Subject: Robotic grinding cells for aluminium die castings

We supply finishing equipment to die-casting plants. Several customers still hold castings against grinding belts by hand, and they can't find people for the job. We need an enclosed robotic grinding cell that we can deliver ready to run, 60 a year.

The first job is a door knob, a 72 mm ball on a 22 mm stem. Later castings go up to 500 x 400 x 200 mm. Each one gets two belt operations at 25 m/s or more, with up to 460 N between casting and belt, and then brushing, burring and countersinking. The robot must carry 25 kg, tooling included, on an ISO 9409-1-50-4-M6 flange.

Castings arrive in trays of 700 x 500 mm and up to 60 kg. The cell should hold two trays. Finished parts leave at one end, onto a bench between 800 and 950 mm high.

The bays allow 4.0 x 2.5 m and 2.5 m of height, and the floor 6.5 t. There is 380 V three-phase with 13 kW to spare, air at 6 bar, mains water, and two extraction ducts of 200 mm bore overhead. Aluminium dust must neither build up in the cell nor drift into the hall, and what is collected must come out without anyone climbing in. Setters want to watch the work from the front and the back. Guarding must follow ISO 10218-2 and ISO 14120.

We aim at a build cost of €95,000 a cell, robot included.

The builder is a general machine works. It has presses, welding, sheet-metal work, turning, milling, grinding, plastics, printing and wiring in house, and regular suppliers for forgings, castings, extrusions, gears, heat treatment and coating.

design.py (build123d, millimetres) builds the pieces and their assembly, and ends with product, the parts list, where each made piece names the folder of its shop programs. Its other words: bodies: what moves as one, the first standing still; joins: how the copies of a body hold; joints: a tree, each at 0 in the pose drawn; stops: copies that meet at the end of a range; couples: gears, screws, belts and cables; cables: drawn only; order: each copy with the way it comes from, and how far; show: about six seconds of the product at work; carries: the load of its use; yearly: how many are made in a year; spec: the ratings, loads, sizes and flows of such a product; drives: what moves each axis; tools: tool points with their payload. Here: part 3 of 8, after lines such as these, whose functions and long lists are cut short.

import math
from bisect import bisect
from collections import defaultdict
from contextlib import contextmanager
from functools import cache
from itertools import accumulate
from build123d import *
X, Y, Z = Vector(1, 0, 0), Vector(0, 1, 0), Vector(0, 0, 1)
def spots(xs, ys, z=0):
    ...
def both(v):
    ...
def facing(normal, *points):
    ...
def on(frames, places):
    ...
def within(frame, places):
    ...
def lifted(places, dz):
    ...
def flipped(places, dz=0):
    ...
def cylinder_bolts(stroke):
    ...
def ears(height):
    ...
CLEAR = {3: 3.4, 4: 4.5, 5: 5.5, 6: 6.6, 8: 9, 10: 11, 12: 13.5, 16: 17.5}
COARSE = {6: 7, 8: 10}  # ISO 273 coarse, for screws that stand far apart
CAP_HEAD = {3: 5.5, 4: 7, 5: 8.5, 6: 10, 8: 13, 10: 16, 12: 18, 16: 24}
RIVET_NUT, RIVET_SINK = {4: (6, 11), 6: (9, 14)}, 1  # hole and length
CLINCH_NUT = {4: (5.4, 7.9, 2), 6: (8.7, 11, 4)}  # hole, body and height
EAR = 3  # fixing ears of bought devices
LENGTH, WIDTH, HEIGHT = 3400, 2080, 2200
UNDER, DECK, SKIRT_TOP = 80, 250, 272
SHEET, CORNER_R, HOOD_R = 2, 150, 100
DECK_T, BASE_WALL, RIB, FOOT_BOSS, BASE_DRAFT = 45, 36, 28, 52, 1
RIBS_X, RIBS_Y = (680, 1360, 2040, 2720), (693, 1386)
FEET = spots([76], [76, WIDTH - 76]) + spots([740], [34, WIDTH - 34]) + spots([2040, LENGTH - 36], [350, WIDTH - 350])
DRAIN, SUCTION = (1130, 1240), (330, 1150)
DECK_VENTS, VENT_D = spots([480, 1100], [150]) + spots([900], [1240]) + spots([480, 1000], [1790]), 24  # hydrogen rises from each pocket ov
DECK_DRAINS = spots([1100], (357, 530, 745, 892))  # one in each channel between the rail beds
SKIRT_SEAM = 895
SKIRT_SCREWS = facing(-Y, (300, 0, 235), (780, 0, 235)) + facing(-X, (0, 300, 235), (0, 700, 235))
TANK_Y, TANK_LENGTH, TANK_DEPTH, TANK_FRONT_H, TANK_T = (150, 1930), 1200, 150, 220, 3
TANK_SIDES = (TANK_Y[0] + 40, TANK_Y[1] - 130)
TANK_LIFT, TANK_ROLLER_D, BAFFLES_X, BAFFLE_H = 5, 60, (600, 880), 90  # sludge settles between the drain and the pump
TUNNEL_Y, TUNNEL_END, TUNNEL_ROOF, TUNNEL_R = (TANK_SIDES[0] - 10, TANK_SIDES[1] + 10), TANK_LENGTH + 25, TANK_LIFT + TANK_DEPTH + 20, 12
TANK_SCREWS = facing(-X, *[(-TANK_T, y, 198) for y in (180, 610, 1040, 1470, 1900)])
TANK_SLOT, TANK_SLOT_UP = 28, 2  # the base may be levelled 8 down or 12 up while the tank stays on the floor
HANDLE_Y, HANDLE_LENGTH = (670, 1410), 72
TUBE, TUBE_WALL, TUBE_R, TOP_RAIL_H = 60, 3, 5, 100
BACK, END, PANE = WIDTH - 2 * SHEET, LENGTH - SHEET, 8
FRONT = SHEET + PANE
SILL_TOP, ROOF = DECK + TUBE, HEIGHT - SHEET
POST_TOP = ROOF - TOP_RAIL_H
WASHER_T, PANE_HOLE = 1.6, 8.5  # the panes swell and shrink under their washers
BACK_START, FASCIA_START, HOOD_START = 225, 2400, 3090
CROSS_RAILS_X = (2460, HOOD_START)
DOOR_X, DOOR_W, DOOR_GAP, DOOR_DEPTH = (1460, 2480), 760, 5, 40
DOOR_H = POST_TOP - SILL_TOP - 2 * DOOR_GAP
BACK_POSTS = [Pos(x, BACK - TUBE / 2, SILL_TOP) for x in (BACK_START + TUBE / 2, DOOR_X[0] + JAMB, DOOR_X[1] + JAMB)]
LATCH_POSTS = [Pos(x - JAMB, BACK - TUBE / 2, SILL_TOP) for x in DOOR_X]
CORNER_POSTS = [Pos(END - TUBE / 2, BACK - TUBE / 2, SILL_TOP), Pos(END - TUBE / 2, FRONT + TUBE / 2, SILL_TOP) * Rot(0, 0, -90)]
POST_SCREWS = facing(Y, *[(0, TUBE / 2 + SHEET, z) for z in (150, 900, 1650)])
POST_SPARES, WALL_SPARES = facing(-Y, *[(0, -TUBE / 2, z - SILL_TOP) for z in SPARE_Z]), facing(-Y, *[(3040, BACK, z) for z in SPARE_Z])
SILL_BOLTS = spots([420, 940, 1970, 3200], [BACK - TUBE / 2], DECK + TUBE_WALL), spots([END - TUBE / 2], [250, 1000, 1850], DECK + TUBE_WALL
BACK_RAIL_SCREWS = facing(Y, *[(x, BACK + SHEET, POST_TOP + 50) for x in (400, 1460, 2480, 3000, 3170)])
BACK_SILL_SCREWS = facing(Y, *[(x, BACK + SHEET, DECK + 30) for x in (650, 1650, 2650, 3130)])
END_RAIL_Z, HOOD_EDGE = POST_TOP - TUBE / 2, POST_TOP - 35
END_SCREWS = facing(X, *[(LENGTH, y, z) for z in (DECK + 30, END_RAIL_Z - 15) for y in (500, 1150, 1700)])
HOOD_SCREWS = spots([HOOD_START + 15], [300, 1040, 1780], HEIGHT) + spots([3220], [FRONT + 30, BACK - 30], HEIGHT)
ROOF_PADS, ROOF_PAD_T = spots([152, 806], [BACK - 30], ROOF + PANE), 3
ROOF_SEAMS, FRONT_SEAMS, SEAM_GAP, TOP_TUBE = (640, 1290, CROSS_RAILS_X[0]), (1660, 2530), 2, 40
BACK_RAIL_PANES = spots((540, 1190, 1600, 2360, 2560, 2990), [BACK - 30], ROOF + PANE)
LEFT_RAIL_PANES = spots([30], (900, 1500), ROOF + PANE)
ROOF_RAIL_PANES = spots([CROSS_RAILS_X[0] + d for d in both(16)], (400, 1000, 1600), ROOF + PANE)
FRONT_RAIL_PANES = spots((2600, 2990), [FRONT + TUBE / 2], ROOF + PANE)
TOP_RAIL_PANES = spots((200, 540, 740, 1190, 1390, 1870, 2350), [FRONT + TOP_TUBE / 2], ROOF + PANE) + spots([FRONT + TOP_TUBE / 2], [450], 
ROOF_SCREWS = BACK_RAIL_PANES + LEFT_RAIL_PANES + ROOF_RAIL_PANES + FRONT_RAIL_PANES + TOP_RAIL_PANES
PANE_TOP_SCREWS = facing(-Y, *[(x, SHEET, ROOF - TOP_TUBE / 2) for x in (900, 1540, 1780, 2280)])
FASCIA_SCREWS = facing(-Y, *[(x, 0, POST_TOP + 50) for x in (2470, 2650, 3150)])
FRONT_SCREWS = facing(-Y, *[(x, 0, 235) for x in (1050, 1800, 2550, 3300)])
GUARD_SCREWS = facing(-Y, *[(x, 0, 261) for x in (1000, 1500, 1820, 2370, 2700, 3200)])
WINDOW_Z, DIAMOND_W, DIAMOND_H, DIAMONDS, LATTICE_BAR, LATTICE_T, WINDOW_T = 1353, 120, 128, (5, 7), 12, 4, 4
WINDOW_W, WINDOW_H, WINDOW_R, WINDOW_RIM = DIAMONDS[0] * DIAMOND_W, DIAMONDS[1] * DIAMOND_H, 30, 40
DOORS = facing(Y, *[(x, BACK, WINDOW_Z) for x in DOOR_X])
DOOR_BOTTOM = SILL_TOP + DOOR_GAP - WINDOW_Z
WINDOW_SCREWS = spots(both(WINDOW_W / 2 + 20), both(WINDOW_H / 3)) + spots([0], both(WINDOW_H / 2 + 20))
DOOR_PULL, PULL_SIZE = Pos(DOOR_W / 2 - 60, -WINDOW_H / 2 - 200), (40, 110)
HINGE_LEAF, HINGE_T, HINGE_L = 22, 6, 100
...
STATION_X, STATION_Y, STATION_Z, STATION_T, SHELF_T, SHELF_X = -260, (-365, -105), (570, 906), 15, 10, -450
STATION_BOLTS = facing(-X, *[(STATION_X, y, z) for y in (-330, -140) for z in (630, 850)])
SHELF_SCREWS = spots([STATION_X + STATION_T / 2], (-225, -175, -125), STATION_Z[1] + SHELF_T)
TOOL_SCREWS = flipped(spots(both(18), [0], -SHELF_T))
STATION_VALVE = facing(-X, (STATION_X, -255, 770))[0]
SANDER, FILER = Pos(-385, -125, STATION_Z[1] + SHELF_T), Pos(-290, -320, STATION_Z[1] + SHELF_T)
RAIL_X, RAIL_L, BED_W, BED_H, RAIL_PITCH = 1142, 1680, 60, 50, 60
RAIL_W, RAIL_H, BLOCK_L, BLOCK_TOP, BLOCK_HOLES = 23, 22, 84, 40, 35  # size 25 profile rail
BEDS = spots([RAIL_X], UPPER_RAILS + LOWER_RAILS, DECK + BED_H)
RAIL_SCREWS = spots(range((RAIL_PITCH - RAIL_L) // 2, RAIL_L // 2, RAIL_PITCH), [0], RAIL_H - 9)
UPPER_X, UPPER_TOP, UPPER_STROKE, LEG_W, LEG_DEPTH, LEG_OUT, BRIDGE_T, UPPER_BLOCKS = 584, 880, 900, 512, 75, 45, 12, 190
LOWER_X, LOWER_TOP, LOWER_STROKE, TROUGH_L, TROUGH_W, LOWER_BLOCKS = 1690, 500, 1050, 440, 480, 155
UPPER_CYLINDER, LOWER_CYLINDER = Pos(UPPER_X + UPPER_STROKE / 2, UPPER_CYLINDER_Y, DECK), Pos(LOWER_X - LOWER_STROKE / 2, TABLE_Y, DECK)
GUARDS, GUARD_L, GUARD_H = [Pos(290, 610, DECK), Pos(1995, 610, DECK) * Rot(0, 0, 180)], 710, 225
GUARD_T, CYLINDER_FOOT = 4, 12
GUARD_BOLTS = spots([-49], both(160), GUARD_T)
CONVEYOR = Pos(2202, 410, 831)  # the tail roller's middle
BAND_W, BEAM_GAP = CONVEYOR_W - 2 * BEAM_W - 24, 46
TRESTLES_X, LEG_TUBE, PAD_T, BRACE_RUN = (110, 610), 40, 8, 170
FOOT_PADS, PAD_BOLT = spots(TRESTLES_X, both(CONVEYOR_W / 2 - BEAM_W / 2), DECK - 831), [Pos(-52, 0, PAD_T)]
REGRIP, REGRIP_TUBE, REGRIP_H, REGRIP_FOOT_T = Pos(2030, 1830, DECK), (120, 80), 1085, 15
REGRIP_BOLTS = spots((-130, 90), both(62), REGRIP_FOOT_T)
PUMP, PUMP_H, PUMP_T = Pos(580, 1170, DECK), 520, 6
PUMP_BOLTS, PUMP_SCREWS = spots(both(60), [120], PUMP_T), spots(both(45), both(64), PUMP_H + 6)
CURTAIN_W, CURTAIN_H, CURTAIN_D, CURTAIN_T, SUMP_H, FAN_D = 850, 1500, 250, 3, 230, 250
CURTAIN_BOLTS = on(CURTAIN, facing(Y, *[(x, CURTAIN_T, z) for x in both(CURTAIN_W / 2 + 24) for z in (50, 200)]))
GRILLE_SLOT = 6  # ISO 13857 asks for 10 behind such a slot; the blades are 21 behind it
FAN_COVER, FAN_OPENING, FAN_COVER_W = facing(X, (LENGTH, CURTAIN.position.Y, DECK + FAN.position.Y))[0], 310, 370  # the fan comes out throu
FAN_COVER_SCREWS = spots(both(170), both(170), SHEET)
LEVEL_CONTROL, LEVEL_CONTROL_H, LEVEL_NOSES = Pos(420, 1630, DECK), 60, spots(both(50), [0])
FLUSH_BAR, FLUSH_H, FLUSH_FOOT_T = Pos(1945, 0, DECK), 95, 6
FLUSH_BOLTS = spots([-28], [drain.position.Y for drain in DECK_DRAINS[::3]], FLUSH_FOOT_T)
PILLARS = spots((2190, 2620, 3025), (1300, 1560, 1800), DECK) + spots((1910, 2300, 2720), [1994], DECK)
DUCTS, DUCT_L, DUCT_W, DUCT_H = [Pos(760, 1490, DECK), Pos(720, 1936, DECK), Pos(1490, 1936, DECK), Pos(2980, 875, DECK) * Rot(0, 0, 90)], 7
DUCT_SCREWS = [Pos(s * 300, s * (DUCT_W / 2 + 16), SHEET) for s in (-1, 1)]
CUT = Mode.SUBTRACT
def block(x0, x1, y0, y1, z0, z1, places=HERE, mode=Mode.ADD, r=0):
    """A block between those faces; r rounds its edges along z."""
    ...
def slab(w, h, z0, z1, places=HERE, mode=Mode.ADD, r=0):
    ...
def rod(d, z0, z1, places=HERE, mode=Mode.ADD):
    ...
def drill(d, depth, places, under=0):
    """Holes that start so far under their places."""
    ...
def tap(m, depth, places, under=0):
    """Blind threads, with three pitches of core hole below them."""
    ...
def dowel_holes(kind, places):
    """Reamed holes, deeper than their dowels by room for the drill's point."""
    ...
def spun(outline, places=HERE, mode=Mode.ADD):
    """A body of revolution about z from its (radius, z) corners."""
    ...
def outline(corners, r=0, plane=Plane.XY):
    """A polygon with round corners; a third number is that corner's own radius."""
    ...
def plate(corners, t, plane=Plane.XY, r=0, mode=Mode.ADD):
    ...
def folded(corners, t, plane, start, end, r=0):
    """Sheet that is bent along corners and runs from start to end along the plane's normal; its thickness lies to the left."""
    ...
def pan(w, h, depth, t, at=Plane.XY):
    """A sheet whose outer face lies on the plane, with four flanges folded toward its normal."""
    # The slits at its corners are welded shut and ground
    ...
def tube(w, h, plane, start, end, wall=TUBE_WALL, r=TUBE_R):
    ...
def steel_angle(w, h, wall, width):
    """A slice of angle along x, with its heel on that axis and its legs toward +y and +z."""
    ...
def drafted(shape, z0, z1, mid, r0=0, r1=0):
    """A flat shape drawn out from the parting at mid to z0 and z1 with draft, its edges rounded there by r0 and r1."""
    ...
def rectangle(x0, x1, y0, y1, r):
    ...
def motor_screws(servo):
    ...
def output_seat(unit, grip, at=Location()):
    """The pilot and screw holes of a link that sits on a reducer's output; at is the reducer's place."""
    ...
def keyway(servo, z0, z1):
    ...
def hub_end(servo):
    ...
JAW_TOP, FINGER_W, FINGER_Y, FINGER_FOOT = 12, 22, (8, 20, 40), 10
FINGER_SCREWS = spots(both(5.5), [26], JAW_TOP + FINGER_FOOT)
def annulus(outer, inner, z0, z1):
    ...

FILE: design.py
def make_gripper_jaw():
    with BuildPart() as jaw:
        block(-FINGER_W / 2, FINGER_W / 2, FINGER_Y[0], FINGER_Y[2], -14, JAW_TOP)
        block(-15, 15, FINGER_Y[0], FINGER_Y[2] - 4, -14, -8)
        drill(4, 12, FINGER_SCREWS, FINGER_FOOT)
    return jaw.part


def make_foot_socket():
    with BuildPart() as socket:
        slab(140, 44, 0, 6, r=4)
        slab(120, 43, 6, SOCKET_H, r=8)
        slab(SOCKET_HOLE[0] - 2, SOCKET_HOLE[1] - 2, -14, 0, r=5)
        drill(CLEAR[4], 6, SOCKET_SCREWS)
    return socket.part

def make_conduit_clamp():
    with BuildPart() as clamp:
        slab(34, 64, 0, 8, r=6)
        slab(34, 36, 8, 20)
        rod(36, -17, 17, facing(X, (0, 0, 20)))
        rod(CONDUIT_D + 1, -17, 17, facing(X, (0, 0, 20)), CUT)
        drill(CLEAR[5], 8, spots([0], both(25), 8))
    return clamp.part


def make_conduit_grip():
    bore, seat = CONDUIT_D / 2 + 0.5, LARGE_BUSH / 2 + 0.5
    with BuildPart() as grip:
        spun([(bore, -14), (seat - 1, -14), (seat, -12), (seat, 0), (seat + 4, 0), (seat + 4, 4), (bore + 3, 10), (bore, 10)])
    return grip.part


def make_junction():
    with BuildPart() as junction:
        slab(48, 64, 0, 6, r=6)
        slab(24, 64, 6, 40, r=6)
        rod(34, -18, 0, facing(Y, (0, -30, 23)))
        drill(CLEAR[5], 6, spots(both(18), [0], 6))
    return junction.part


# ================================================================ base and room

END_VIEW, BACK_VIEW = Plane.YZ.offset(END), Plane.XZ.offset(-BACK - SHEET)


def base_threads():
    """Size, depth, places, and how far the places stand off the casting."""
    return [(20, 45, flipped(lifted(FEET, UNDER)), 0), (6, 16, SKIRT_SCREWS + FRONT_SCREWS, SHEET), (6, 18, TANK_SCREWS, TANK_T + SHEET), (8, 20, on(BUTTON_POST, BUTTON_POST_BOLTS), TUBE_WALL + SHEET),
            (10, 27, SILL_BOLTS[0] + SILL_BOLTS[1], TUBE_WALL), (10, 24, CABINET_BOLTS, SHEET), (16, 32, on(FOOT, FOOT_BOLTS), FOOT_PLATE), (16, 30, on(TOWER, PEDESTAL_BOLTS), PEDESTAL_PLATE),
            (6, 16, on(BEDS, RAIL_SCREWS), BED_H + RAIL_H - 9), (8, 20, on(UPPER_CYLINDER, cylinder_bolts(UPPER_STROKE)) + on(LOWER_CYLINDER, cylinder_bolts(LOWER_STROKE)), CYLINDER_FOOT),
            (8, 20, on(GUARDS, GUARD_BOLTS), GUARD_T), (8, 20, on(PUMP, PUMP_BOLTS), PUMP_T), (10, 24, on(CONVEYOR, on(FOOT_PADS, PAD_BOLT)), PAD_T), (12, 24, on(REGRIP, REGRIP_BOLTS), REGRIP_FOOT_T),
            (8, 20, CURTAIN_BOLTS, CURTAIN_T), (6, 14, on(DUCTS, DUCT_SCREWS), SHEET), (6, 14, [BASE_EARTH], 0),
            (8, 20, on([LOCK_POST, HINGE_POST], POST_FOOT_BOLT), POST_FOOT_T), (8, 20, on(FLUSH_BAR, FLUSH_BOLTS), FLUSH_FOOT_T), (8, 18, PILLARS, 0), (4, 10, on(LEVEL_CONTROL, ears(LEVEL_CONTROL_H)), EAR)]


DECK_HOLES = lifted(DECK_VENTS + DECK_DRAINS, DECK) + on(LEVEL_CONTROL, LEVEL_NOSES)
DECK_DOWELS = on(FOOT, FOOT_DOWELS) + on(TOWER, PEDESTAL_DOWELS)
# The seats of the rail beds, the arm and the tower are cast proud and finished to one plane in one set-up.
# The base is too large for the mill, so a bed grinder does it
DECK_SEATS = [(at.position.X + x0 - 5, at.position.X + x1 + 5, at.position.Y + y0 - 5, at.position.Y + y1 + 5) for at, x0, x1, y0, y1 in (
    *[(bed, *both(RAIL_L / 2), *both(BED_W / 2)) for bed in BEDS], (FOOT, *both(FOOT_SIDE / 2), *both(FOOT_SIDE / 2)), (TOWER, *both(PEDESTAL_HALF), PEDESTAL_Y[0], PEDESTAL_HALF))]


@cache
def base_casting():
    height, lean = DECK - UNDER, math.tan(math.radians(BASE_DRAFT))
    deep = height - DECK_T

    def plan(inset, z):
        left, r = SHEET + inset, CORNER_R - SHEET - inset
        return outline([(left, left, r), (END - inset, left), (END - inset, BACK - inset), (left, BACK - inset, r)], 12, Plane.XY.offset(z)).face().outer_wire()

    with BuildPart() as casting:
        add(Solid.make_loft([plan(height * lean, UNDER), plan(0, DECK)]))
        add(Solid.make_loft([plan(BASE_WALL, UNDER), plan(BASE_WALL + deep * lean, UNDER + deep)]), mode=CUT)
        for middles, plane, span in ((RIBS_X, Plane.XZ.offset(-BACK + 10), BACK - 22), (RIBS_Y, Plane.YZ.offset(12), END - 22)):
            for m in middles:
                plate([(m - RIB / 2, UNDER), (m + RIB / 2, UNDER), (m + RIB / 2 + deep * lean, UNDER + deep), (m - RIB / 2 - deep * lean, UNDER + deep)], span, plane)
        spun([(0, UNDER), (FOOT_BOSS / 2, UNDER), (FOOT_BOSS / 2 + deep * lean, UNDER + deep), (0, UNDER + deep)], FEET)
        add(drafted(rectangle(-TUNNEL_END, TUNNEL_END, *TUNNEL_Y, 2 * TUNNEL_R), UNDER, TUNNEL_ROOF, UNDER, r1=TUNNEL_R), mode=CUT)
        spun([(0, DECK), (30, DECK), (30 + DECK_T * lean, DECK - DECK_T), (0, DECK - DECK_T)], [Pos(*DRAIN), Pos(*SUCTION)], CUT)
    return casting.part


def make_base():
    with BuildPart() as base:
        add(base_casting())
        for m, depth, places, under in base_threads():
            tap(m, depth, places, under)
        dowel_holes("deck", DECK_DOWELS)
        drill(VENT_D, DECK_T, DECK_HOLES)
    return base.part


def make_skirt():
    with BuildPart() as skirt:
        folded([(0, WIDTH - CORNER_R), (0, 0, CORNER_R - SHEET), (SKIRT_SEAM, 0)], SHEET, Plane.XY, UNDER, SKIRT_TOP)
        block(0, SHEET, CABINET_SIDE - 1, WIDTH, DECK - 1, SKIRT_TOP, mode=CUT)
        block(0, SHEET, *TUNNEL_Y, UNDER, TUNNEL_ROOF, mode=CUT)
        drill(CLEAR[6], TANK_T + SHEET, SKIRT_SCREWS + TANK_SCREWS)
        drill(CLEAR[8], SHEET, on(BUTTON_POST, BUTTON_POST_BOLTS), TUBE_WALL)
    return skirt.part


def make_fascia():
    inner = LENGTH - 40
    with BuildPart() as fascia:
        plate([(SKIRT_SEAM, UNDER), (LENGTH, UNDER), (LENGTH, HEIGHT, HOOD_R), (FASCIA_START, HEIGHT), (FASCIA_START, POST_TOP), (inner, POST_TOP, 70), (inner, SKIRT_TOP, CORNER_R), (SKIRT_SEAM, SKIRT_TOP)], SHEET, Plane.XZ.offset(-SHEET))
        drill(COARSE[6], SHEET, FRONT_SCREWS)
        drill(CLEAR[6], SHEET, FASCIA_SCREWS + GUARD_SCREWS)
        drill(CLEAR[8], SHEET, on(BUTTON_POST, BUTTON_POST_BOLTS), TUBE_WALL)
        drill(SMALL_BUSH, SHEET, on(BUTTON_POST, POST_INLET), TUBE_WALL)
    return fascia.part


def make_tank():
    near, far = TANK_SIDES
    with BuildPart() as tank:
        folded([(near, TANK_LIFT + TANK_DEPTH), (near, TANK_LIFT), (far, TANK_LIFT), (far, TANK_LIFT + TANK_DEPTH)], TANK_T, Plane.YZ, 0, TANK_LENGTH)
    return tank.part


def make_tank_end():
    with BuildPart() as end:
        block(TANK_LENGTH, TANK_LENGTH + TANK_T, *TANK_SIDES, TANK_LIFT, TANK_LIFT + TANK_DEPTH)
    return end.part


def make_tank_baffle():
    near, far, floor = TANK_SIDES[0] + TANK_T, TANK_SIDES[1] - TANK_T, TANK_LIFT + TANK_T
    with BuildPart() as baffle:
        plate([(near, floor, TANK_T), (far, floor, TANK_T), (far, floor + BAFFLE_H), (near, floor + BAFFLE_H)], TANK_T, Plane.YZ)
    return baffle.part


def make_tank_front():
    near, far = TANK_Y
    with BuildPart() as front:
        plate([(near, TANK_LIFT), (far - 120, TANK_LIFT), (far - 120, 100, 20), (far, 100), (far, TANK_FRONT_H), (near, TANK_FRONT_H)], TANK_T, Plane.YZ.offset(-TANK_T))
        slab(CLEAR[6], TANK_SLOT, -TANK_T, 0, on(TANK_SCREWS, [Pos(0, TANK_SLOT_UP)]), CUT, r=3)
    return front.part


HANDLE_W, HANDLE_H = 60, 32


def make_tank_handle():
    with BuildPart() as handle:
        block(0, HANDLE_LENGTH, -HANDLE_W / 2, HANDLE_W / 2, 0, HANDLE_H)
        block(0, HANDLE_LENGTH, TANK_T - HANDLE_W / 2, HANDLE_W / 2 - TANK_T, TANK_T, HANDLE_H, mode=CUT)
    return handle.part


def rivet_seats(m, seats):
    """Countersunk holes for rivet nuts in a tube's wall."""
    r = RIVET_NUT[m][0] / 2
    if seats:
        spun([(0, 0), (0, -TUBE_WALL), (r, -TUBE_WALL), (r, -RIVET_SINK), (r + RIVET_SINK, 0)], seats, CUT)


def member(plane, start, end, w=TUBE, h=TUBE, nuts=(), small_nuts=(), mitres=(), holes=()):
    """A length of frame tube along the plane's normal; mitres are planes that trim it."""
    with BuildPart() as piece:
        tube(w, h, plane, start, end)
        for mitre in mitres:
            split(bisect_by=mitre, keep=Keep.BOTTOM)
        rivet_seats(6, nuts)
        rivet_seats(4, small_nuts)
        for d, depth, places in holes:
            drill(d, depth, places)
    return piece.part


def corner_member(side, z, y_end, x_end, nuts):
    """A square tube that is bent round the loading corner, just inside the panes."""
    middle = FRONT + side / 2
    with BuildPart() as piece:
        with BuildLine() as path:
            FilletPolyline((middle, y_end, z), (middle, middle, z), (x_end, middle, z), radius=CORNER_R - middle)
        with BuildSketch(along_y(middle, z).offset(y_end)) as walls:
            RectangleRounded(side, side, TUBE_R)
            RectangleRounded(side - 2 * TUBE_WALL, side - 2 * TUBE_WALL, TUBE_R - TUBE_WALL, mode=CUT)
        sweep(walls.sketch, path.wire())
        rivet_seats(6, nuts)
    return piece.part


def along_x(y, z):
    return Plane((0, y, z), x_dir=Y, z_dir=X)


def along_y(x, z):
    return Plane((x, 0, z), x_dir=-X, z_dir=Y)


RAIL_Z = POST_TOP + TOP_RAIL_H / 2
UNDER_HOOD = Plane((END, 0, POST_TOP), z_dir=X + Z)
POST_NUTS, LATCH_NUTS, SOUNDER_NUTS = lifted(POST_SCREWS, -SHEET), lifted(LATCH_SCREWS, -LATCH_H), lifted(on(SOUNDER, ears(SOUNDER_L)), -EAR)
NUTS = {
    "Back sill": lifted(BACK_SILL_SCREWS, -SHEET),
    "End sill": lifted(END_SCREWS[:3], -SHEET),
    "End rail": lifted(END_SCREWS[3:], -SHEET),
    "Back rail": lifted(BACK_RAIL_SCREWS + HOOD_SCREWS[4:], -SHEET) + lifted(BACK_RAIL_PANES + ROOF_PADS, -PANE),
    "Front rail": lifted(FASCIA_SCREWS, -FRONT) + lifted(HOOD_SCREWS[3:4], -SHEET) + lifted(FRONT_RAIL_PANES, -PANE),
    "Left rail": lifted(LEFT_RAIL_PANES, -PANE) + lifted(CABINET_TIES, -SHEET),
    "Roof rail": lifted(ROOF_RAIL_PANES, -PANE),
    "Top rail": lifted(TOP_RAIL_PANES + PANE_TOP_SCREWS, -PANE),
    "Lock post": on(LOCK_POST, LOCK_POST_NUTS + on(GATE_LOCK, lifted(GATE_LOCK_SCREWS, -LATCH_H))),
    "Hood rail": lifted(HOOD_SCREWS[:3], -SHEET),
}


def sill_holes(bolts):
    """A bolt bears on the lower wall; its head passes through the upper one."""
    return [(CLEAR[10], TUBE_WALL, bolts), (CAP_HEAD[10] + 2, TUBE_WALL, lifted(bolts, TUBE - TUBE_WALL))]


def make_back_sill():
    return member(along_x(BACK - TUBE / 2, DECK + TUBE / 2), BACK_START, END, nuts=NUTS["Back sill"], holes=sill_holes(SILL_BOLTS[0]))


def make_end_sill():
    return member(along_y(END - TUBE / 2, DECK + TUBE / 2), FRONT, BACK - TUBE, nuts=NUTS["End sill"], holes=sill_holes(SILL_BOLTS[1]))


def make_post():
    return member(Plane.XY, 0, POST_TOP - SILL_TOP, nuts=POST_NUTS + POST_SPARES)


def make_corner_post():
    return member(Plane.XY, 0, POST_TOP - SILL_TOP, nuts=POST_NUTS)


def make_latch_post():
    return member(Plane.XY, 0, POST_TOP - SILL_TOP, nuts=POST_NUTS + on(LATCH_SEATS, LATCH_NUTS))


def make_back_rail():
    return member(along_x(BACK - TUBE / 2, RAIL_Z), 0, END, h=TOP_RAIL_H, nuts=NUTS["Back rail"], mitres=[UNDER_HOOD])


def make_front_rail():
    return member(along_x(FRONT + TUBE / 2, RAIL_Z), FASCIA_START, END, h=TOP_RAIL_H, nuts=NUTS["Front rail"], mitres=[UNDER_HOOD])


def make_left_rail():
    return member(along_y(TUBE / 2, RAIL_Z), CABINET_SIDE, BACK - TUBE, h=TOP_RAIL_H, nuts=NUTS["Left rail"], small_nuts=SOUNDER_NUTS)


def make_roof_rail():
    return member(along_y(CROSS_RAILS_X[0], ROOF - TUBE / 2), FRONT + TUBE, BACK - TUBE, nuts=NUTS["Roof rail"])


def make_hood_rail():
    return member(along_y(CROSS_RAILS_X[1], RAIL_Z), FRONT + TUBE, BACK - TUBE, h=TOP_RAIL_H, nuts=NUTS["Hood rail"])


def make_end_rail():
    return member(along_y(END - TUBE / 2, END_RAIL_Z), FRONT + TUBE, BACK - TUBE, nuts=NUTS["End rail"])


def make_top_rail():  # carries the roof over the front and the loading corner
    return corner_member(TOP_TUBE, ROOF - TOP_TUBE / 2, CABINET_SIDE, FASCIA_START, NUTS["Top rail"])


def gate_post(nuts=()):
    return member(Plane.XY, POST_FOOT_T, ROOF - TOP_TUBE - DECK, GATE_POST_W, GATE_TUBE, nuts)


def make_hinge_post():
    return gate_post()


def make_lock_post():
    return gate_post(within(LOCK_POST, NUTS["Lock post"]))


def make_post_foot():
    with BuildPart() as foot:
        block(*both(GATE_POST_W / 2), -GATE_TUBE / 2, 54, 0, POST_FOOT_T, r=TUBE_R)
        drill(CLEAR[8], POST_FOOT_T, POST_FOOT_BOLT)
    return foot.part


def make_gate_stop():  # the open loading door meets it along its top hoop
    with BuildPart() as stop:
        block(-70, 0, 0, 25, *both(GATE_TUBE / 2))
    return stop.part


BACK_WALL_SCREWS = on(BACK_POSTS + LATCH_POSTS + CORNER_POSTS[:1], POST_SCREWS) + BACK_RAIL_SCREWS + BACK_SILL_SCREWS
END_WALL_SCREWS = END_SCREWS + on(CORNER_POSTS[1], POST_SCREWS)
BACK_WALL_DEVICES = on(STOP_BOXES[1], ears(BOX_W)) + on(RESET_BOX, ears(RESET_H))
END_WALL_DEVICES = on(HATCH_SWITCH, ears(SWITCH_L)) + on(STOP_BOXES[0], ears(BOX_W)) + on(RADARS[1], ears(RADAR_H))


def make_back_wall():
    with BuildPart() as wall:
        plate([(BACK_START, DECK), (END, DECK), (END, ROOF, HOOD_R - SHEET), (BACK_START, ROOF)], SHEET, BACK_VIEW)
        block(-DOOR_W / 2 - DOOR_GAP, DOOR_W / 2 + DOOR_GAP, DOOR_BOTTOM - DOOR_GAP, DOOR_BOTTOM + DOOR_H + DOOR_GAP, 0, SHEET, DOORS, CUT)
        slab(2 * HINGE_LEAF + 4, HINGE_L + 4, 0, SHEET, on(DOORS, DOOR_HINGES), CUT)
        drill(CLEAR[6], SHEET, BACK_WALL_SCREWS)
        drill(CLINCH_NUT[4][0], SHEET, BACK_WALL_DEVICES, EAR)
        drill(CLINCH_NUT[6][0], SHEET, WALL_SPARES)
        drill(SMALL_BUSH, SHEET, [RESET_BOX])
        drill(LARGE_BUSH, SHEET, [WATER_INLET])
    return wall.part


def make_end_wall():
    with BuildPart() as wall:
        block(END, LENGTH, SHEET, BACK + SHEET, UNDER, HOOD_EDGE)
        extrude(END_VIEW * rectangle(*HATCH_Y, *HATCH_Z, 20), SHEET, dir=X, mode=CUT)
        slab(FAN_OPENING, FAN_OPENING, -SHEET, 0, [FAN_COVER], CUT, r=12)
        slab(10, 50, -SHEET, 0, WALL_SLOTS, CUT, r=4)
        drill(CLEAR[6], SHEET, END_WALL_SCREWS)
        drill(CLINCH_NUT[6][0], SHEET, HATCH_SCREWS + on(FAN_COVER, FAN_COVER_SCREWS), SHEET)
        drill(CLINCH_NUT[4][0], SHEET, END_WALL_DEVICES, EAR)
        drill(SMALL_BUSH, SHEET, STOP_BOXES[:1])
        drill(LARGE_BUSH, SHEET, [SHUTTER_INLET])
    return wall.part


def make_fan_cover():
    with BuildPart() as cover:
        slab(FAN_COVER_W, FAN_COVER_W, 0, SHEET, r=12)
        with BuildSketch() as grille:
            for y in range(-114, 115, 2 * GRILLE_SLOT):
                length = round(math.sqrt((FAN_D / 2) ** 2 - y * y)) - GRILLE_SLOT
                with Locations(*spots(both((length + GRILLE_SLOT) / 2), [y])):
                    SlotOverall(length, GRILLE_SLOT)
        extrude(grille.sketch, SHEET, mode=CUT)
        drill(CLEAR[6], SHEET, FAN_COVER_SCREWS)
    return cover.part


def make_hatch():
    outside = END_VIEW.offset(SHEET)
    with BuildPart() as hatch:
        extrude(outside * rectangle(HATCH_NEAR, HATCH_Y[1] + HATCH_LAP, HATCH_Z[0] - HATCH_LAP, HATCH_Z[1] + HATCH_LAP, 12), SHEET, dir=X)
        extrude(outside * rectangle(*OPENING_Y, *OPENING_Z, 6), SHEET, dir=X, mode=CUT)
        drill(CLEAR[6], SHEET, HATCH_SCREWS + [HATCH_KNOB])
        drill(CLINCH_NUT[6][0], SHEET, on(HATCH_RIB, HATCH_RIB_SCREWS), HATCH_RIB_T)
        drill(CLINCH_NUT[4][0], SHEET, on(LIFT, ears(LIFT_L)), EAR)
    return hatch.part


def make_shutter():
    face, side = HATCH_FACE + SHUTTER_GAP + SHUTTER_T, SHUTTER_Y[1] - SHUTTER_T
    with BuildPart() as shutter:
        folded([(face, SHUTTER_Y[0]), (face, side), (HATCH_FACE + SHUTTER_FLANGE, side)], SHUTTER_T, Plane.XY, SHUTTER_Z, SHUTTER_Z + SHUTTER_H, 5)
        drill(CLEAR[5], SHUTTER_T, on(LIFT, SHUTTER_SCREWS))
    return shutter.part


def make_shutter_guide():  # keeps the shutter's free edge
    face, side = HATCH_FACE + SHUTTER_T + 2 * SHUTTER_GAP + SHEET, SHUTTER_Y[0] - 8
    with BuildPart() as guide:
        folded([(HATCH_FACE, side), (face, side), (face, side + 26)], SHEET, Plane.XY, SHUTTER_Z - SHUTTER_STROKE, SHUTTER_Z + SHUTTER_H)
    return guide.part


def make_head_guard():  # shuts the opening below the belt and covers the nips at both ends of the head roller
    (back, nose), (floor, top), belt = NOSE_X, NOSE_Z, CONVEYOR.position
    with BuildPart() as guard:
        folded([(HATCH_FACE, floor), (nose, floor), (nose, top, NOSE_R), (back, top)], SHEET, Plane.XZ, -NOSE_Y[1], -NOSE_Y[0])
        block(back, nose, belt.Y - BAND_W / 2 - NIP_GAP, belt.Y + BAND_W / 2 + NIP_GAP, belt.Z, top, mode=CUT)
    return guard.part


def make_head_cheek():
    nose, (floor, top) = NOSE_X[1], NOSE_Z
    with BuildPart() as cheek:
        plate([(HATCH_FACE, floor), (nose, floor, 2 * SHEET), (nose, top, NOSE_R + SHEET), (HATCH_FACE, top)], SHEET, Plane.XZ)
    return cheek.part


def make_hatch_rib():
    with BuildPart() as rib:
        slab(HATCH_RIB_L, HATCH_RIB_W, 0, HATCH_RIB_T)
        drill(CLEAR[6], HATCH_RIB_T, HATCH_RIB_SCREWS)
    return rib.part


def make_hood():
    with BuildPart() as hood:
        folded([(LENGTH, HOOD_EDGE), (LENGTH, HEIGHT, HOOD_R - SHEET), (HOOD_START, HEIGHT)], SHEET, Plane.XZ, -BACK - SHEET, -SHEET)
        drill(CLEAR[6], SHEET, HOOD_SCREWS)
    return hood.part


# The roof and the two walls that one looks through are clear sheet
def held_by(seats, x0, x1):
    return [seat for seat in seats if x0 < seat.position.X < x1]


def roof_pane(k):
    x0, x1 = (SHEET, *ROOF_SEAMS)[k], (*[x - SEAM_GAP for x in ROOF_SEAMS], HOOD_START)[k]
    with BuildPart() as pane:
        plate([(x0, SHEET, 0 if k else CORNER_R - SHEET), (x1, SHEET), (x1, BACK + SHEET), (x0, BACK + SHEET)], PANE, Plane.XY.offset(ROOF))
        drill(PANE_HOLE, PANE, held_by(ROOF_SCREWS + ROOF_PADS + lifted(on(on(ROOF_FINS, SEAM_BLOCKS), BLOCK_WALL), PANE), x0, x1))
    return pane.part


def make_corner_roof():
    return roof_pane(0)


def make_middle_roof():
    return roof_pane(1)


def make_roof():
    with BuildPart() as roof:
        add(roof_pane(2))
        drill(COLLAR_D - 2 * SHEET, PANE, COLLARS)
        drill(CLEAR[6], PANE, on(COLLARS, COLLAR_SCREWS))
        drill(CLEAR[4], PANE, on(LAMP, ears(LAMP_L)), EAR)
    return roof.part


def make_end_roof():
    return roof_pane(3)


LOCK_POST_SCREWS = lifted(on(LOCK_POST, LOCK_POST_NUTS), PANE)


def front_pane(k):
    x0, x1 = (GUARD_START, *FRONT_SEAMS)[k], (*[x - SEAM_GAP for x in FRONT_SEAMS], END)[k]
    seats = lifted(FASCIA_SCREWS + GUARD_SCREWS, -SHEET) + PANE_TOP_SCREWS + LOCK_POST_SCREWS + lifted(on(on(FRONT_FINS, SEAM_BLOCKS), BLOCK_WALL), PANE)
    with BuildPart() as pane:
        plate([(x0, DECK), (x1, DECK), (x1, ROOF, HOOD_R - SHEET if x1 == END else 0), (x0, ROOF)], PANE, Plane.XZ.offset(-FRONT))
        drill(PANE_HOLE, PANE, held_by(seats, x0, x1))
    return pane.part


def make_post_pane():
    with BuildPart() as pane:
        add(front_pane(0))
        slab(30, 44, -PANE, 0, lifted(on(BUTTON_POST, POST_INLET), -TUBE_WALL - SHEET), CUT, r=8)
    return pane.part


def make_front_pane():
    return front_pane(1)


def make_end_pane():
    return front_pane(2)

def make_loading_door():  # clear PET, which the laser cuts cleanly and which bends hot without drying
    face = FRONT - GATE_T
    with BuildPart() as door:
        folded([(face, GATE_Y - GATE_GAP / 2), (face, face, CORNER_R - FRONT), (GATE_X + GATE_GAP + GATE_LAP, face)], GATE_T, Plane.XY, *GATE_Z)
        slab(2 * HINGE_LEAF + 6, HINGE_L + 6, 0, GATE_T, GATE_HINGES, CUT, r=4)
        rod(PANE_HOLE, 0, GATE_T, GATE_NUTS, CUT)
        drill(CLEAR[6], GATE_T, on(LOCK_STILE * GATE_HANDLE, spots([0], both(HANDLE_SPAN / 2))))
    return door.part


def make_door_hoop():
    return corner_member(GATE_TUBE, 0, GATE_Y, GATE_X, HOOP_NUTS)


def make_door_stile():
    return member(Plane.XY, 0, STILE_L, GATE_TUBE, GATE_TUBE, STILE_NUTS, holes=[(CLEAR[6], GATE_TUBE, on(GATE_HANDLE, GATE_HANDLE_SCREWS))])


def make_seam_fin():
    with BuildPart() as fin:
        block(0, PANE, 0, FIN_W, 0, FIN_L)
        rod(PANE_HOLE, 0, PANE, on(SEAM_BLOCKS, BLOCK_END), CUT)
    return fin.part


def make_pane_block():
    with BuildPart() as piece:
        block(*both(BLOCK_LONG / 2), 0, BLOCK_SIDE, 0, BLOCK_SIDE)
        tap(6, 14, BLOCK_WALL + BLOCK_END)
    return piece.part


def make_roof_pad():
    with BuildPart() as pad:
        slab(80, 44, 0, ROOF_PAD_T, r=6)
        rod(CLEAR[6], 0, ROOF_PAD_T, mode=CUT)
    return pad.part


COLLAR_T = 8


def make_collar():
    return annulus(COLLAR_D, COLLAR_D - 2 * SHEET, COLLAR_T, COLLAR_H)


def make_collar_flange():
    with BuildPart() as flange:
        add(annulus(COLLAR_FLANGE, COLLAR_D - 2 * SHEET, 0, COLLAR_T))
        drill(6, COLLAR_T, COLLAR_SCREWS, PANE)
    return flange.part


PULL_SCREWS = spots([0], both(PULL_SIZE[1] / 2 + 14))


def make_door():
    with BuildPart() as door:
        pan(DOOR_W, DOOR_H, DOOR_DEPTH, SHEET, Plane((0, DOOR_BOTTOM + DOOR_H / 2, 0), x_dir=X, z_dir=-Z))
        slab(WINDOW_W, WINDOW_H, -SHEET, 0, mode=CUT, r=WINDOW_R)
        slab(*PULL_SIZE, -SHEET, 0, [DOOR_PULL], CUT, r=10)
        drill(CLEAR[4], SHEET, WINDOW_SCREWS)
        drill(CLEAR[5], SHEET, on(DOOR_PULL, PULL_SCREWS))
    return door.part


def make_strike_plate():  # what a lock's magnet holds
    with BuildPart() as strike:
        block(-32, 0, -22, 22, 0, STRIKE_T)
    return strike.part


def window_sheet(top, t):
    slab(WINDOW_W + 2 * WINDOW_RIM, WINDOW_H + 2 * WINDOW_RIM, top - t, top, r=WINDOW_R + WINDOW_RIM)


def make_window():
    with BuildPart() as window:
        window_sheet(-SHEET, WINDOW_T)
        drill(CLEAR[5], WINDOW_T, WINDOW_SCREWS, SHEET)
    return window.part


def make_lattice():
    shrink = 1 - LATTICE_BAR * math.hypot(DIAMOND_W, DIAMOND_H) / (DIAMOND_W * DIAMOND_H)
    w, h = shrink * DIAMOND_W / 2, shrink * DIAMOND_H / 2
    with BuildPart() as lattice:
        window_sheet(-SHEET - WINDOW_T, LATTICE_T)
        with BuildSketch() as diamonds:
            with Locations(*GridLocations(DIAMOND_W, DIAMOND_H, *DIAMONDS).local_locations, *GridLocations(DIAMOND_W, DIAMOND_H, DIAMONDS[0] + 1, DIAMONDS[1] + 1).local_locations):
                Polygon((w, 0), (0, h), (-w, 0), (0, -h), align=None)
            RectangleRounded(WINDOW_W, WINDOW_H, WINDOW_R, mode=Mode.INTERSECT)
        extrude(diamonds.sketch, DOOR_DEPTH, dir=-Z, mode=CUT)
        drill(4, DOOR_DEPTH, WINDOW_SCREWS)
    return lattice.part


DOOR_RAIL = (50, 25, DOOR_W - 6 * SHEET)


def make_door_rail():
    w, h, length = DOOR_RAIL
    with BuildPart() as rail:
        tube(w, h, along_x(0, -h / 2), -length / 2, length / 2, 2, 4)
    return rail.part


# ================================================================ control cabinet and button post


def studs(size):
    """The four screws that hold a device from behind the sheet."""
    return flipped(spots(both(size[0] / 2 - 14), both(size[1] / 2 - 14), -SHEET))


def gear_seats(name):
    return [Pos(x, y, MOUNTING_Z) for x, y in GEAR[name][3]]


SIDE_DEVICES = on(DETECTOR, ears(DETECTOR_H)) + on(SCANNER, ears(SCANNER_H))
HOOK_SCREWS = spots(both(12), [30], SHEET)


def make_cabinet():
    with BuildPart() as cabinet:
        pan(CABINET_W, CABINET_H, CABINET_D - CABINET_DOOR_D, SHEET, Plane((0, CABINET_H / 2, -CABINET_D)))
        for x, w in CABLE_SLOTS:
            slab(w, SLOT_H, -CABINET_D, SHEET - CABINET_D, [Pos(x, SLOT_Y)], CUT, r=12)
        drill(CLEAR[10], SHEET, within(CABINET, CABINET_BOLTS))
        drill(CLEAR[6], SHEET, within(CABINET, CABINET_TIES))
        drill(CLINCH_NUT[4][0], SHEET, within(CABINET, on(RADARS[0], ears(RADAR_H))), EAR)
        drill(CLINCH_NUT[4][0], 2 * SHEET + 1, within(CABINET, SIDE_DEVICES + SIDE_SPARES + on(SIDE_COVER, SIDE_COVER_SCREWS)))
        drill(SMALL_BUSH, SHEET, within(CABINET, SENSOR_INLETS))
        drill(32.5, SHEET, within(CABINET, [MAINS, AIR_IN]))
        drill(MAIN_SWITCH_D + 1, SHEET, within(CABINET, [MAIN_SWITCH]))
        drill(VENT_SIZE[0] - 35, SHEET, within(CABINET, OUTLETS))
        drill(CLEAR[4], SHEET, within(CABINET, on(MAIN_SWITCH, studs(MAIN_SWITCH_SIZE)) + on(OUTLETS, studs(VENT_SIZE))))
        slab(80, 200, -SHEET, 0, within(CABINET, [SIDE_COVER * Pos(0, 35)]), CUT, r=12)
    return cabinet.part


def cabinet_ring(inset, width, z0, z1, r):
    """A band that runs round the cabinet's mouth, so far inside its outer faces."""
    for edge, radius, mode in ((inset, r, Mode.ADD), (inset + width, 12, CUT)):
        block(*both(CABINET_W / 2 - edge), edge, CABINET_H - edge, z0, z1, mode=mode, r=radius)


def make_cabinet_rim():  # stiffens the hinge side, seats the gasket and holds the lock's tongue
    with BuildPart() as rim:
        cabinet_ring(SHEET, RIM_W, -CABINET_DOOR_D - RIM_T, -CABINET_DOOR_D, 3)
    return rim.part


def make_door_gasket():
    with BuildPart() as gasket:
        cabinet_ring(GASKET_INSET, GASKET_W, -CABINET_DOOR_D - GASKET_SQUEEZE, -SHEET, 12 + GASKET_W)
    return gasket.part


def make_cabinet_door():
    height = CABINET_H - CABINET_DOOR_GAP
    with BuildPart() as door:
        pan(CABINET_W, height, CABINET_DOOR_D, SHEET, Plane((0, CABINET_H - height / 2, 0), x_dir=X, z_dir=-Z))
        slab(RECESS_W, RECESS_H, -SHEET, 0, [Pos(RECESS_X, RECESS_Y)], CUT, r=40)
        rod(VENT_SIZE[0] - 35, -SHEET, 0, VENTS, CUT)
        rod(LOCK_D + 0.5, -SHEET, 0, [LOCK], CUT)
        drill(CLEAR[4], SHEET, on(VENTS, studs(VENT_SIZE)) + on(LOCK, LOCK_SCREWS))
    return door.part


def make_recess():
    with BuildPart() as recess:
        pan(RECESS_W + 2 * SHEET, RECESS_H + 2 * SHEET, RECESS_D, SHEET, Plane((RECESS_X, RECESS_Y, -RECESS_D - SHEET)))
        drill(CLEAR[4], SHEET, on(PANEL, studs(PANEL_SIZE)) + on(SCREEN, studs(SCREEN_SIZE)))
        drill(LARGE_BUSH, SHEET, [PANEL, PANEL * Pos(PANEL_STOP.position.X, PANEL_STOP.position.Y), SCREEN])
        drill(FAIRLEAD_D, SHEET, [PENDANT_INLET])
        drill(CLINCH_NUT[4][0], SHEET, on(HOOK, HOOK_SCREWS), SHEET)
    return recess.part


def make_pendant_hook():
    with BuildPart() as hook:
        folded([(42, 0), (0, 0), (0, 46), (10, 46)][::-1], SHEET, Plane.YZ, -20, 20)
        drill(CLEAR[4], SHEET, HOOK_SCREWS)
    return hook.part


def make_mounting_plate():
    w, h = MOUNTING_SIZE
    feet = SHEET - CABINET_D
    with BuildPart() as board:
        folded([(w / 2, feet), (w / 2, MOUNTING_Z), (-w / 2, MOUNTING_Z), (-w / 2, feet)], MOUNTING_T, Plane.XZ, -MOUNTING_Y - h / 2, h / 2 - MOUNTING_Y)
        for name, size in GEAR.items():
            drill(4, MOUNTING_T, on(gear_seats(name), ears(size[1])), EAR)
        drill(STANDOFF_D, MOUNTING_T, on(BOARD, BOARD_HOLES))
    return board.part


def make_driver_board():
    with BuildPart() as board:
        slab(*BOARD_SIZE, 0, BOARD_T)
        rod(3.2, 0, BOARD_T, BOARD_HOLES, CUT)
    return board.part


def make_side_cover():
    with BuildPart() as cover:
        slab(*SIDE_COVER_SIZE, 0, SHEET, r=6)
        drill(CLEAR[4], SHEET, SIDE_COVER_SCREWS)
    return cover.part


BUTTON_POST_AXIS = Plane((0, -BUTTON_POST_D / 2, 0))


def make_button_post():
    bolts = lifted(BUTTON_POST_BOLTS, BUTTON_POST_D - TUBE_WALL)
    with BuildPart() as post:
        tube(BUTTON_POST_W, BUTTON_POST_D, BUTTON_POST_AXIS, *BUTTON_POST_Z)
        drill(BUTTON_D + 0.5, TUBE_WALL, BUTTONS)
        drill(CLEAR[8], BUTTON_POST_D, bolts)
        drill(15, TUBE_WALL, bolts)
        drill(SMALL_BUSH, TUBE_WALL, POST_INLET)
        slab(*POST_WINDOW_SIZE, -TUBE_WALL, 0, [POST_WINDOW], CUT, r=6)
        drill(4, TUBE_WALL, on(POST_WINDOW, POST_COVER_SCREWS), SHEET)
    return post.part


def make_post_cover():
    with BuildPart() as cover:
        slab(*POST_COVER_SIZE, 0, SHEET, r=5)
        drill(CLEAR[4], SHEET, POST_COVER_SCREWS)
    return cover.part


def make_button_post_cap():
    with BuildPart() as cap:
        slab(BUTTON_POST_W, BUTTON_POST_D, 0, 3, [BUTTON_POST_AXIS.location], r=TUBE_R)
        slab(BUTTON_POST_W - 2 * TUBE_WALL, BUTTON_POST_D - 2 * TUBE_WALL, -12, 0, [BUTTON_POST_AXIS.location], r=TUBE_R - TUBE_WALL)
    return cap.part


# ================================================================ grinding tower

PEDESTAL_FLOOR, PEDESTAL_IN = DECK + PEDESTAL_PLATE, PEDESTAL_X - PEDESTAL_T
LID_T = 3
LID_SCREWS = spots(both(PEDESTAL_X - PEDESTAL_T / 2), (-330, 110), PEDESTAL_TOP + LID_T)


def make_pedestal_foot():
    with BuildPart() as foot:
        block(*both(PEDESTAL_HALF), PEDESTAL_Y[0], PEDESTAL_HALF, DECK, PEDESTAL_FLOOR, r=12)
        drill(CLEAR[16], PEDESTAL_PLATE, PEDESTAL_BOLTS)
        rod(DOWEL["deck"][0], 0, PEDESTAL_PLATE, PEDESTAL_DOWELS, CUT)
    return foot.part


def pedestal_side(x):
    with BuildPart() as side:
        block(x, x + PEDESTAL_T, *PEDESTAL_Y, PEDESTAL_FLOOR, PEDESTAL_TOP)
        tap(6, 14, LID_SCREWS, LID_T)
        drill(10, PEDESTAL_T, STATION_BOLTS, -STATION_X - PEDESTAL_X)
        drill(22, PEDESTAL_T, facing(-X, (-PEDESTAL_X, -270, 540)))  # the tool station's hose
    return side.part


def make_pedestal_left():
    return pedestal_side(-PEDESTAL_X)


def make_pedestal_right():
    return pedestal_side(PEDESTAL_IN)


def make_pedestal_front():
    with BuildPart() as front:
        block(-PEDESTAL_IN, PEDESTAL_IN, PEDESTAL_Y[0], PEDESTAL_Y[0] + PEDESTAL_T, PEDESTAL_FLOOR, PEDESTAL_TOP)
        drill(8, PEDESTAL_T, SHIELD_SCREWS, GUARD_T)
        drill(30, PEDESTAL_T, facing(-Y, (60, PEDESTAL_Y[0], 700)))  # the nozzles' hoses
    return front.part


def make_pedestal_back():
    with BuildPart() as back:
        block(-PEDESTAL_IN, PEDESTAL_IN, PEDESTAL_Y[1] - PEDESTAL_T, PEDESTAL_Y[1], PEDESTAL_FLOOR, PEDESTAL_TOP)
        slab(200, 400, -PEDESTAL_T, 0, facing(Y, (0, PEDESTAL_Y[1], PEDESTAL_FLOOR + 220)), CUT, r=30)
    return back.part


def make_pedestal_seat():
    motor = INDEX_IN_TOWER * J1_MOTOR
    with BuildPart() as seat:
        block(-PEDESTAL_IN, PEDESTAL_IN, PEDESTAL_Y[0] + PEDESTAL_T + 60, PEDESTAL_Y[1] - PEDESTAL_T, PEDESTAL_SEAT - PEDESTAL_PLATE, PEDESTAL_SEAT)
        block(-92, 68, -68, 68, -PEDESTAL_PLATE, 0, [motor], CUT, r=5)
        drill(CABLE_BORE, PEDESTAL_PLATE, [Pos(0, 0, PEDESTAL_SEAT)])
        drill(12, PEDESTAL_PLATE, on(INDEX_IN_TOWER, CASE_BOLTS), CASE_H - CASE_ROOM)
        rod(24, 0, PEDESTAL_PLATE, on(INDEX_IN_TOWER, CASE_PORTS), CUT)
        rod(DOWEL["case"][0], 0, PEDESTAL_PLATE, on(INDEX_IN_TOWER, CASE_DOWELS), CUT)
    return seat.part


def make_pedestal_lid():
    with BuildPart() as lid:
        block(-PEDESTAL_X, PEDESTAL_X, *PEDESTAL_Y, PEDESTAL_TOP, PEDESTAL_TOP + LID_T, r=4)
        rod(J1["od"] + 6, PEDESTAL_TOP, PEDESTAL_TOP + LID_T, mode=CUT)
        drill(CLEAR[6], LID_T, LID_SCREWS)
    return lid.part


COLUMN_FLOOR = COLUMN_FOOT + COLUMN_FOOT_T


def make_column_foot():
    with BuildPart() as foot:
        slab(COLUMN_W, COLUMN_D, COLUMN_FOOT, COLUMN_FLOOR)
        output_seat(J1, COLUMN_FOOT_T - PILOT, INDEX_IN_TOWER)
        rod(CABLE_BORE, COLUMN_FOOT, COLUMN_FLOOR, mode=CUT)
        drill(CLEAR[8], COLUMN_FOOT_T, COLUMN_DRAINS)
    return foot.part


BELT_MOTOR = Pos(*DRIVE_WHEEL) * Rot(0, 0, 90)
SPINDLE_SEATS = [HEADS[0].inverse() * at for at in SPINDLES[:2]]


def make_column_face():
    with BuildPart() as face:
        block(-COLUMN_W / 2, COLUMN_W / 2, COLUMN_FLOOR, COLUMN_TOP, -COLUMN_WALL, 0)
        block(-90, 67, -67, 67, -COLUMN_WALL, 0, [BELT_MOTOR], CUT, r=5)
        drill(12, COLUMN_WALL, PLATE_BOLTS, PLATE_T)
        drill(10, COLUMN_WALL, on(SPINDLE_SEATS, SPINDLE_PLATE_BOLTS), SPINDLE_PLATE_T)
        tap(6, 16, within(HEADS[0], CAP_SCREWS), CAP_T)
    return face.part


def make_column_side():
    with BuildPart() as side:
        block(COLUMN_W / 2 - COLUMN_WALL, COLUMN_W / 2, COLUMN_WALL - COLUMN_D / 2, COLUMN_D / 2 - COLUMN_WALL, COLUMN_FLOOR, COLUMN_TOP)
        drill(40, COLUMN_WALL, [TOWER_PORT])
        drill(4, COLUMN_WALL, on(TOWER_VALVES, ears(VALVES_H)), EAR)
        slab(*HAND_HOLE_SIZE, -COLUMN_WALL, 0, [HAND_HOLE], CUT, r=20)
        drill(5, COLUMN_WALL, on(HAND_HOLE, HAND_HOLE_SCREWS), SHEET)
    return side.part


def make_column_cover():
    with BuildPart() as cover:
        slab(HAND_HOLE_SIZE[0] + 34, HAND_HOLE_SIZE[1] + 30, 0, SHEET, r=8)
        drill(CLEAR[5], SHEET, HAND_HOLE_SCREWS)
    return cover.part


def make_column_cap():
    w, d, x, y = COLUMN_W / 2, COLUMN_D / 2 + 3, CAMERA.position.X, CAMERA.position.Y
    half = CAMERA_SIZE[1] / 2
    with BuildPart() as cap:
        plate([(w, -d), (w, d), (-w, d), (-w, y + half), (x, y + half), (x, y - half), (-w, y - half), (-w, -d)], CAP_T, Plane.XY.offset(COLUMN_TOP), 6)
        drill(CLEAR[6], CAP_T, CAP_SCREWS)
        drill(CLEAR[8], CAP_T, on(CAMERA, CAMERA_BLOCK_SCREWS))
        rod(40, COLUMN_TOP, COLUMN_TOP + CAP_T, mode=CUT)
    return cap.part


def make_camera_block():
    _, w, h = CAMERA_SIZE
    with BuildPart() as piece:
        block(0, CAMERA_BLOCK_L, -w / 2, w / 2, -h - 10, 0)
        tap(8, 18, CAMERA_BLOCK_SCREWS, CAP_T)
        drill(CLEAR[8], CAMERA_BLOCK_L, CAMERA_SCREWS)
    return piece.part


def slide_screws(slide):
    end = -SLIDE_PLATE - slide["out"] - slide["length"]
    return facing(-Y, *[(x, -SLIDE_T / 2, end + z) for x in both(SLIDE_HOLES) for z in slide["holes"]])


def make_wheel_plate():
    (ear, right), (low, top), y, left = PLATE_X, PLATE_Y, CONTACT_WHEEL[1], -COLUMN_W / 2
    with BuildPart() as piece:
        plate([(left, low), (right, low), (right, top), (left, top), (left, y + 90), (ear, y + 55), (ear, y - 55), (left, y - 90)], PLATE_T, r=10)
        drill(CLEAR[12], PLATE_T, PLATE_BOLTS)
        rod(LARGE_SERVO["spigot"] + 0.4, 0, PLATE_T, [BELT_MOTOR], CUT)
        drill(LARGE_SERVO["screw"], PLATE_T, on(BELT_MOTOR, motor_screws(LARGE_SERVO)), LARGE_SERVO["flange"])
        drill(6, PLATE_T, on(FLOAT_AT, slide_screws(FLOAT)) + on(TENSION_AT, slide_screws(TENSION)), SLIDE_T)
        drill(22, PLATE_T, [SPARE_SEAT])
        drill(6, PLATE_T, on(SPARE_SEAT, spots(both(24), both(18))))
    return piece.part


YOKE_AXLE = facing(-Y, (0, 0, YOKE_T + YOKE_REACH))


def make_yoke():
    with BuildPart() as yoke:
        steel_angle(YOKE_SIDE, YOKE_SIDE, YOKE_T, YOKE_SIDE)
        drill(CLEAR[8], YOKE_T, within(YOKE, YOKE_SCREWS))
        drill(CLEAR[12], YOKE_T, YOKE_AXLE)
    return yoke.part


def make_fork_foot():
    with BuildPart() as foot:
        block(-36, IDLER_OFFSET + FORK_W / 2 + 6, -SLIDE_T / 2, FORK.position.Y + 6, 0, YOKE_T, r=5)
        drill(CLEAR[8], YOKE_T, YOKE_SCREWS)
    return foot.part


def make_tracking_fork():
    with BuildPart() as fork:
        block(*both(FORK_W / 2), 0, FORK_D, YOKE_T, FORK_TOP)
        block(*both(FORK_W / 2 - FORK_WALL), FORK_WALL, FORK_D, YOKE_T, FORK_TOP, mode=CUT)
        drill(PIVOT_D, FORK_W, PIVOT)
        drill(CAP_HEAD[12] + 5, BAR_FRONT, BAR_AXLE)
        drill(8, FORK_WALL, TRACKING_SCREWS)
    return fork.part


def make_tracking_bar():
    with BuildPart() as bar:
        block(*both(BAR_W / 2), BAR_FRONT - BAR_T, BAR_FRONT, YOKE_T + 5, FORK_TOP)
        drill(PIVOT_D + SLIP, FORK_W, PIVOT)
        drill(CLEAR[12], BAR_T, BAR_AXLE)
    return bar.part


AXLE_SHOULDER = WHEEL_Z + BEARING_Z
AXLE_END = AXLE_SHOULDER + 2 * WHEEL_BEARING[2] - 0.5


def axle_profile():
    r = (WHEEL_BEARING[0] - SLIP) / 2
    return [(0, AXLE_SEAT), (AXLE_D / 2 - 0.5, AXLE_SEAT), (AXLE_D / 2, AXLE_SEAT + 0.5), (AXLE_D / 2, AXLE_SHOULDER), (r, AXLE_SHOULDER), (r, AXLE_END - 0.5), (r - 0.5, AXLE_END), (0, AXLE_END)]


def make_axle():
    with BuildPart() as axle:
        spun(axle_profile())
        tap(12, 25, flipped([Pos(0, 0, AXLE_SEAT)]))
        tap(10, 22, [Pos(0, 0, AXLE_END)])
    return axle.part


CIRCLIP_Z, CIRCLIP_GROOVE, CIRCLIP_SLOT = BEARING_Z + 2 * WHEEL_BEARING[2], 55, 2.15  # DIN 472 52 x 2


def wheel_profile(d, crown=0):
    """A wheel on two ball bearings, dished on its outer side; a crown keeps the belt in its middle."""
    seat, rim, hub, edge = (WHEEL_BEARING[1] - WHEEL_PRESS) / 2, d / 2 - 10, CIRCLIP_Z + 8, d / 2 - crown
    tread = [(edge, 1), *[(d / 2, 0.3 * BELT_W), (d / 2, 0.7 * BELT_W)] * bool(crown), (edge, BELT_W - 1)]
    return [(seat - 4, 0), (edge - 1, 0), *tread, (edge - 1, BELT_W), (rim, BELT_W), (rim - 8, hub), (seat + 0.5, hub), (seat, hub - 0.5), (seat, CIRCLIP_Z + CIRCLIP_SLOT),
            (CIRCLIP_GROOVE / 2, CIRCLIP_Z + CIRCLIP_SLOT), (CIRCLIP_GROOVE / 2, CIRCLIP_Z), (seat, CIRCLIP_Z), (seat, BEARING_Z), (seat - 4, BEARING_Z)]


def revolved(profile):
    with BuildPart() as piece:
        spun(profile)
    return piece.part


def make_contact_wheel():
    return revolved(wheel_profile(HUB_D))


def make_idler():
    return revolved(wheel_profile(IDLER_D, IDLER_CROWN))


DRIVE_FOOT, DRIVE_HUB = SHAFT_SHOULDER - WHEEL_Z, hub_end(LARGE_SERVO) - WHEEL_Z


def drive_wheel_profile():
    bore, rim = (LARGE_SERVO["shaft"] + SLIP) / 2, HUB_D / 2 - 10
    return [(bore + 0.5, DRIVE_FOOT), (28, DRIVE_FOOT), (28, 0), (HUB_D / 2 - 1, 0), (HUB_D / 2, 1), (HUB_D / 2, BELT_W - 1), (HUB_D / 2 - 1, BELT_W), (rim, BELT_W), (rim - 8, BELT_W - 27), (34, BELT_W - 27), (30, DRIVE_HUB), (bore, DRIVE_HUB), (bore, DRIVE_FOOT + 0.5)]


def make_drive_wheel():
    with BuildPart() as wheel:
        spun(drive_wheel_profile())
        keyway(LARGE_SERVO, DRIVE_FOOT, DRIVE_HUB)
    return wheel.part


def make_spindle_plate():
    with BuildPart() as piece:
        block(-120, 60, -60, 60, 0, SPINDLE_PLATE_T, r=8)
        drill(CLEAR[10], SPINDLE_PLATE_T, SPINDLE_PLATE_BOLTS)
        drill(6, SPINDLE_PLATE_T, SPINDLE_SCREWS, 10)
        rod(30, 0, SPINDLE_PLATE_T, mode=CUT)
    return piece.part

def make_station_plate():
    with BuildPart() as piece:
        block(STATION_X, STATION_X + STATION_T, *STATION_Y, *STATION_Z)
        drill(CLEAR[10], STATION_T, STATION_BOLTS)
        drill(4, STATION_T, on(STATION_VALVE, ears(VALVE_BOX_H)), EAR)
        tap(8, 20, SHELF_SCREWS, SHELF_T)
    return piece.part


SPACER_D, SPACER_WALL, SPACER_L = 20, 4, -STATION_X - STATION_T - PEDESTAL_X


def make_station_spacer():
    return annulus(SPACER_D, SPACER_D - 2 * SPACER_WALL, 0, SPACER_L)


def make_station_shelf():
    near, far = STATION_Y
    with BuildPart() as shelf:
        plate([(STATION_X + STATION_T + 25, near), (STATION_X + STATION_T + 25, far), (-335, far), (-335, far + 35), (SHELF_X, far + 35), (SHELF_X, far - 70), (-345, near)], SHELF_T, Plane.XY.offset(STATION_Z[1]), 8)
        drill(CLEAR[8], SHELF_T, SHELF_SCREWS)
        drill(CLEAR[6], SHELF_T, on([SANDER, FILER], TOOL_SCREWS))
    return shelf.part


def make_shield():
    with BuildPart() as shield:
        folded([(0, PEDESTAL_Y[0]), (SHIELD_X, PEDESTAL_Y[0]), (SHIELD_X, SHIELD_Y)], GUARD_T, Plane.XY, *SHIELD_Z)
        drill(CLEAR[8], GUARD_T, SHIELD_SCREWS)
        drill(10, GUARD_T, NOZZLES)
    return shield.part
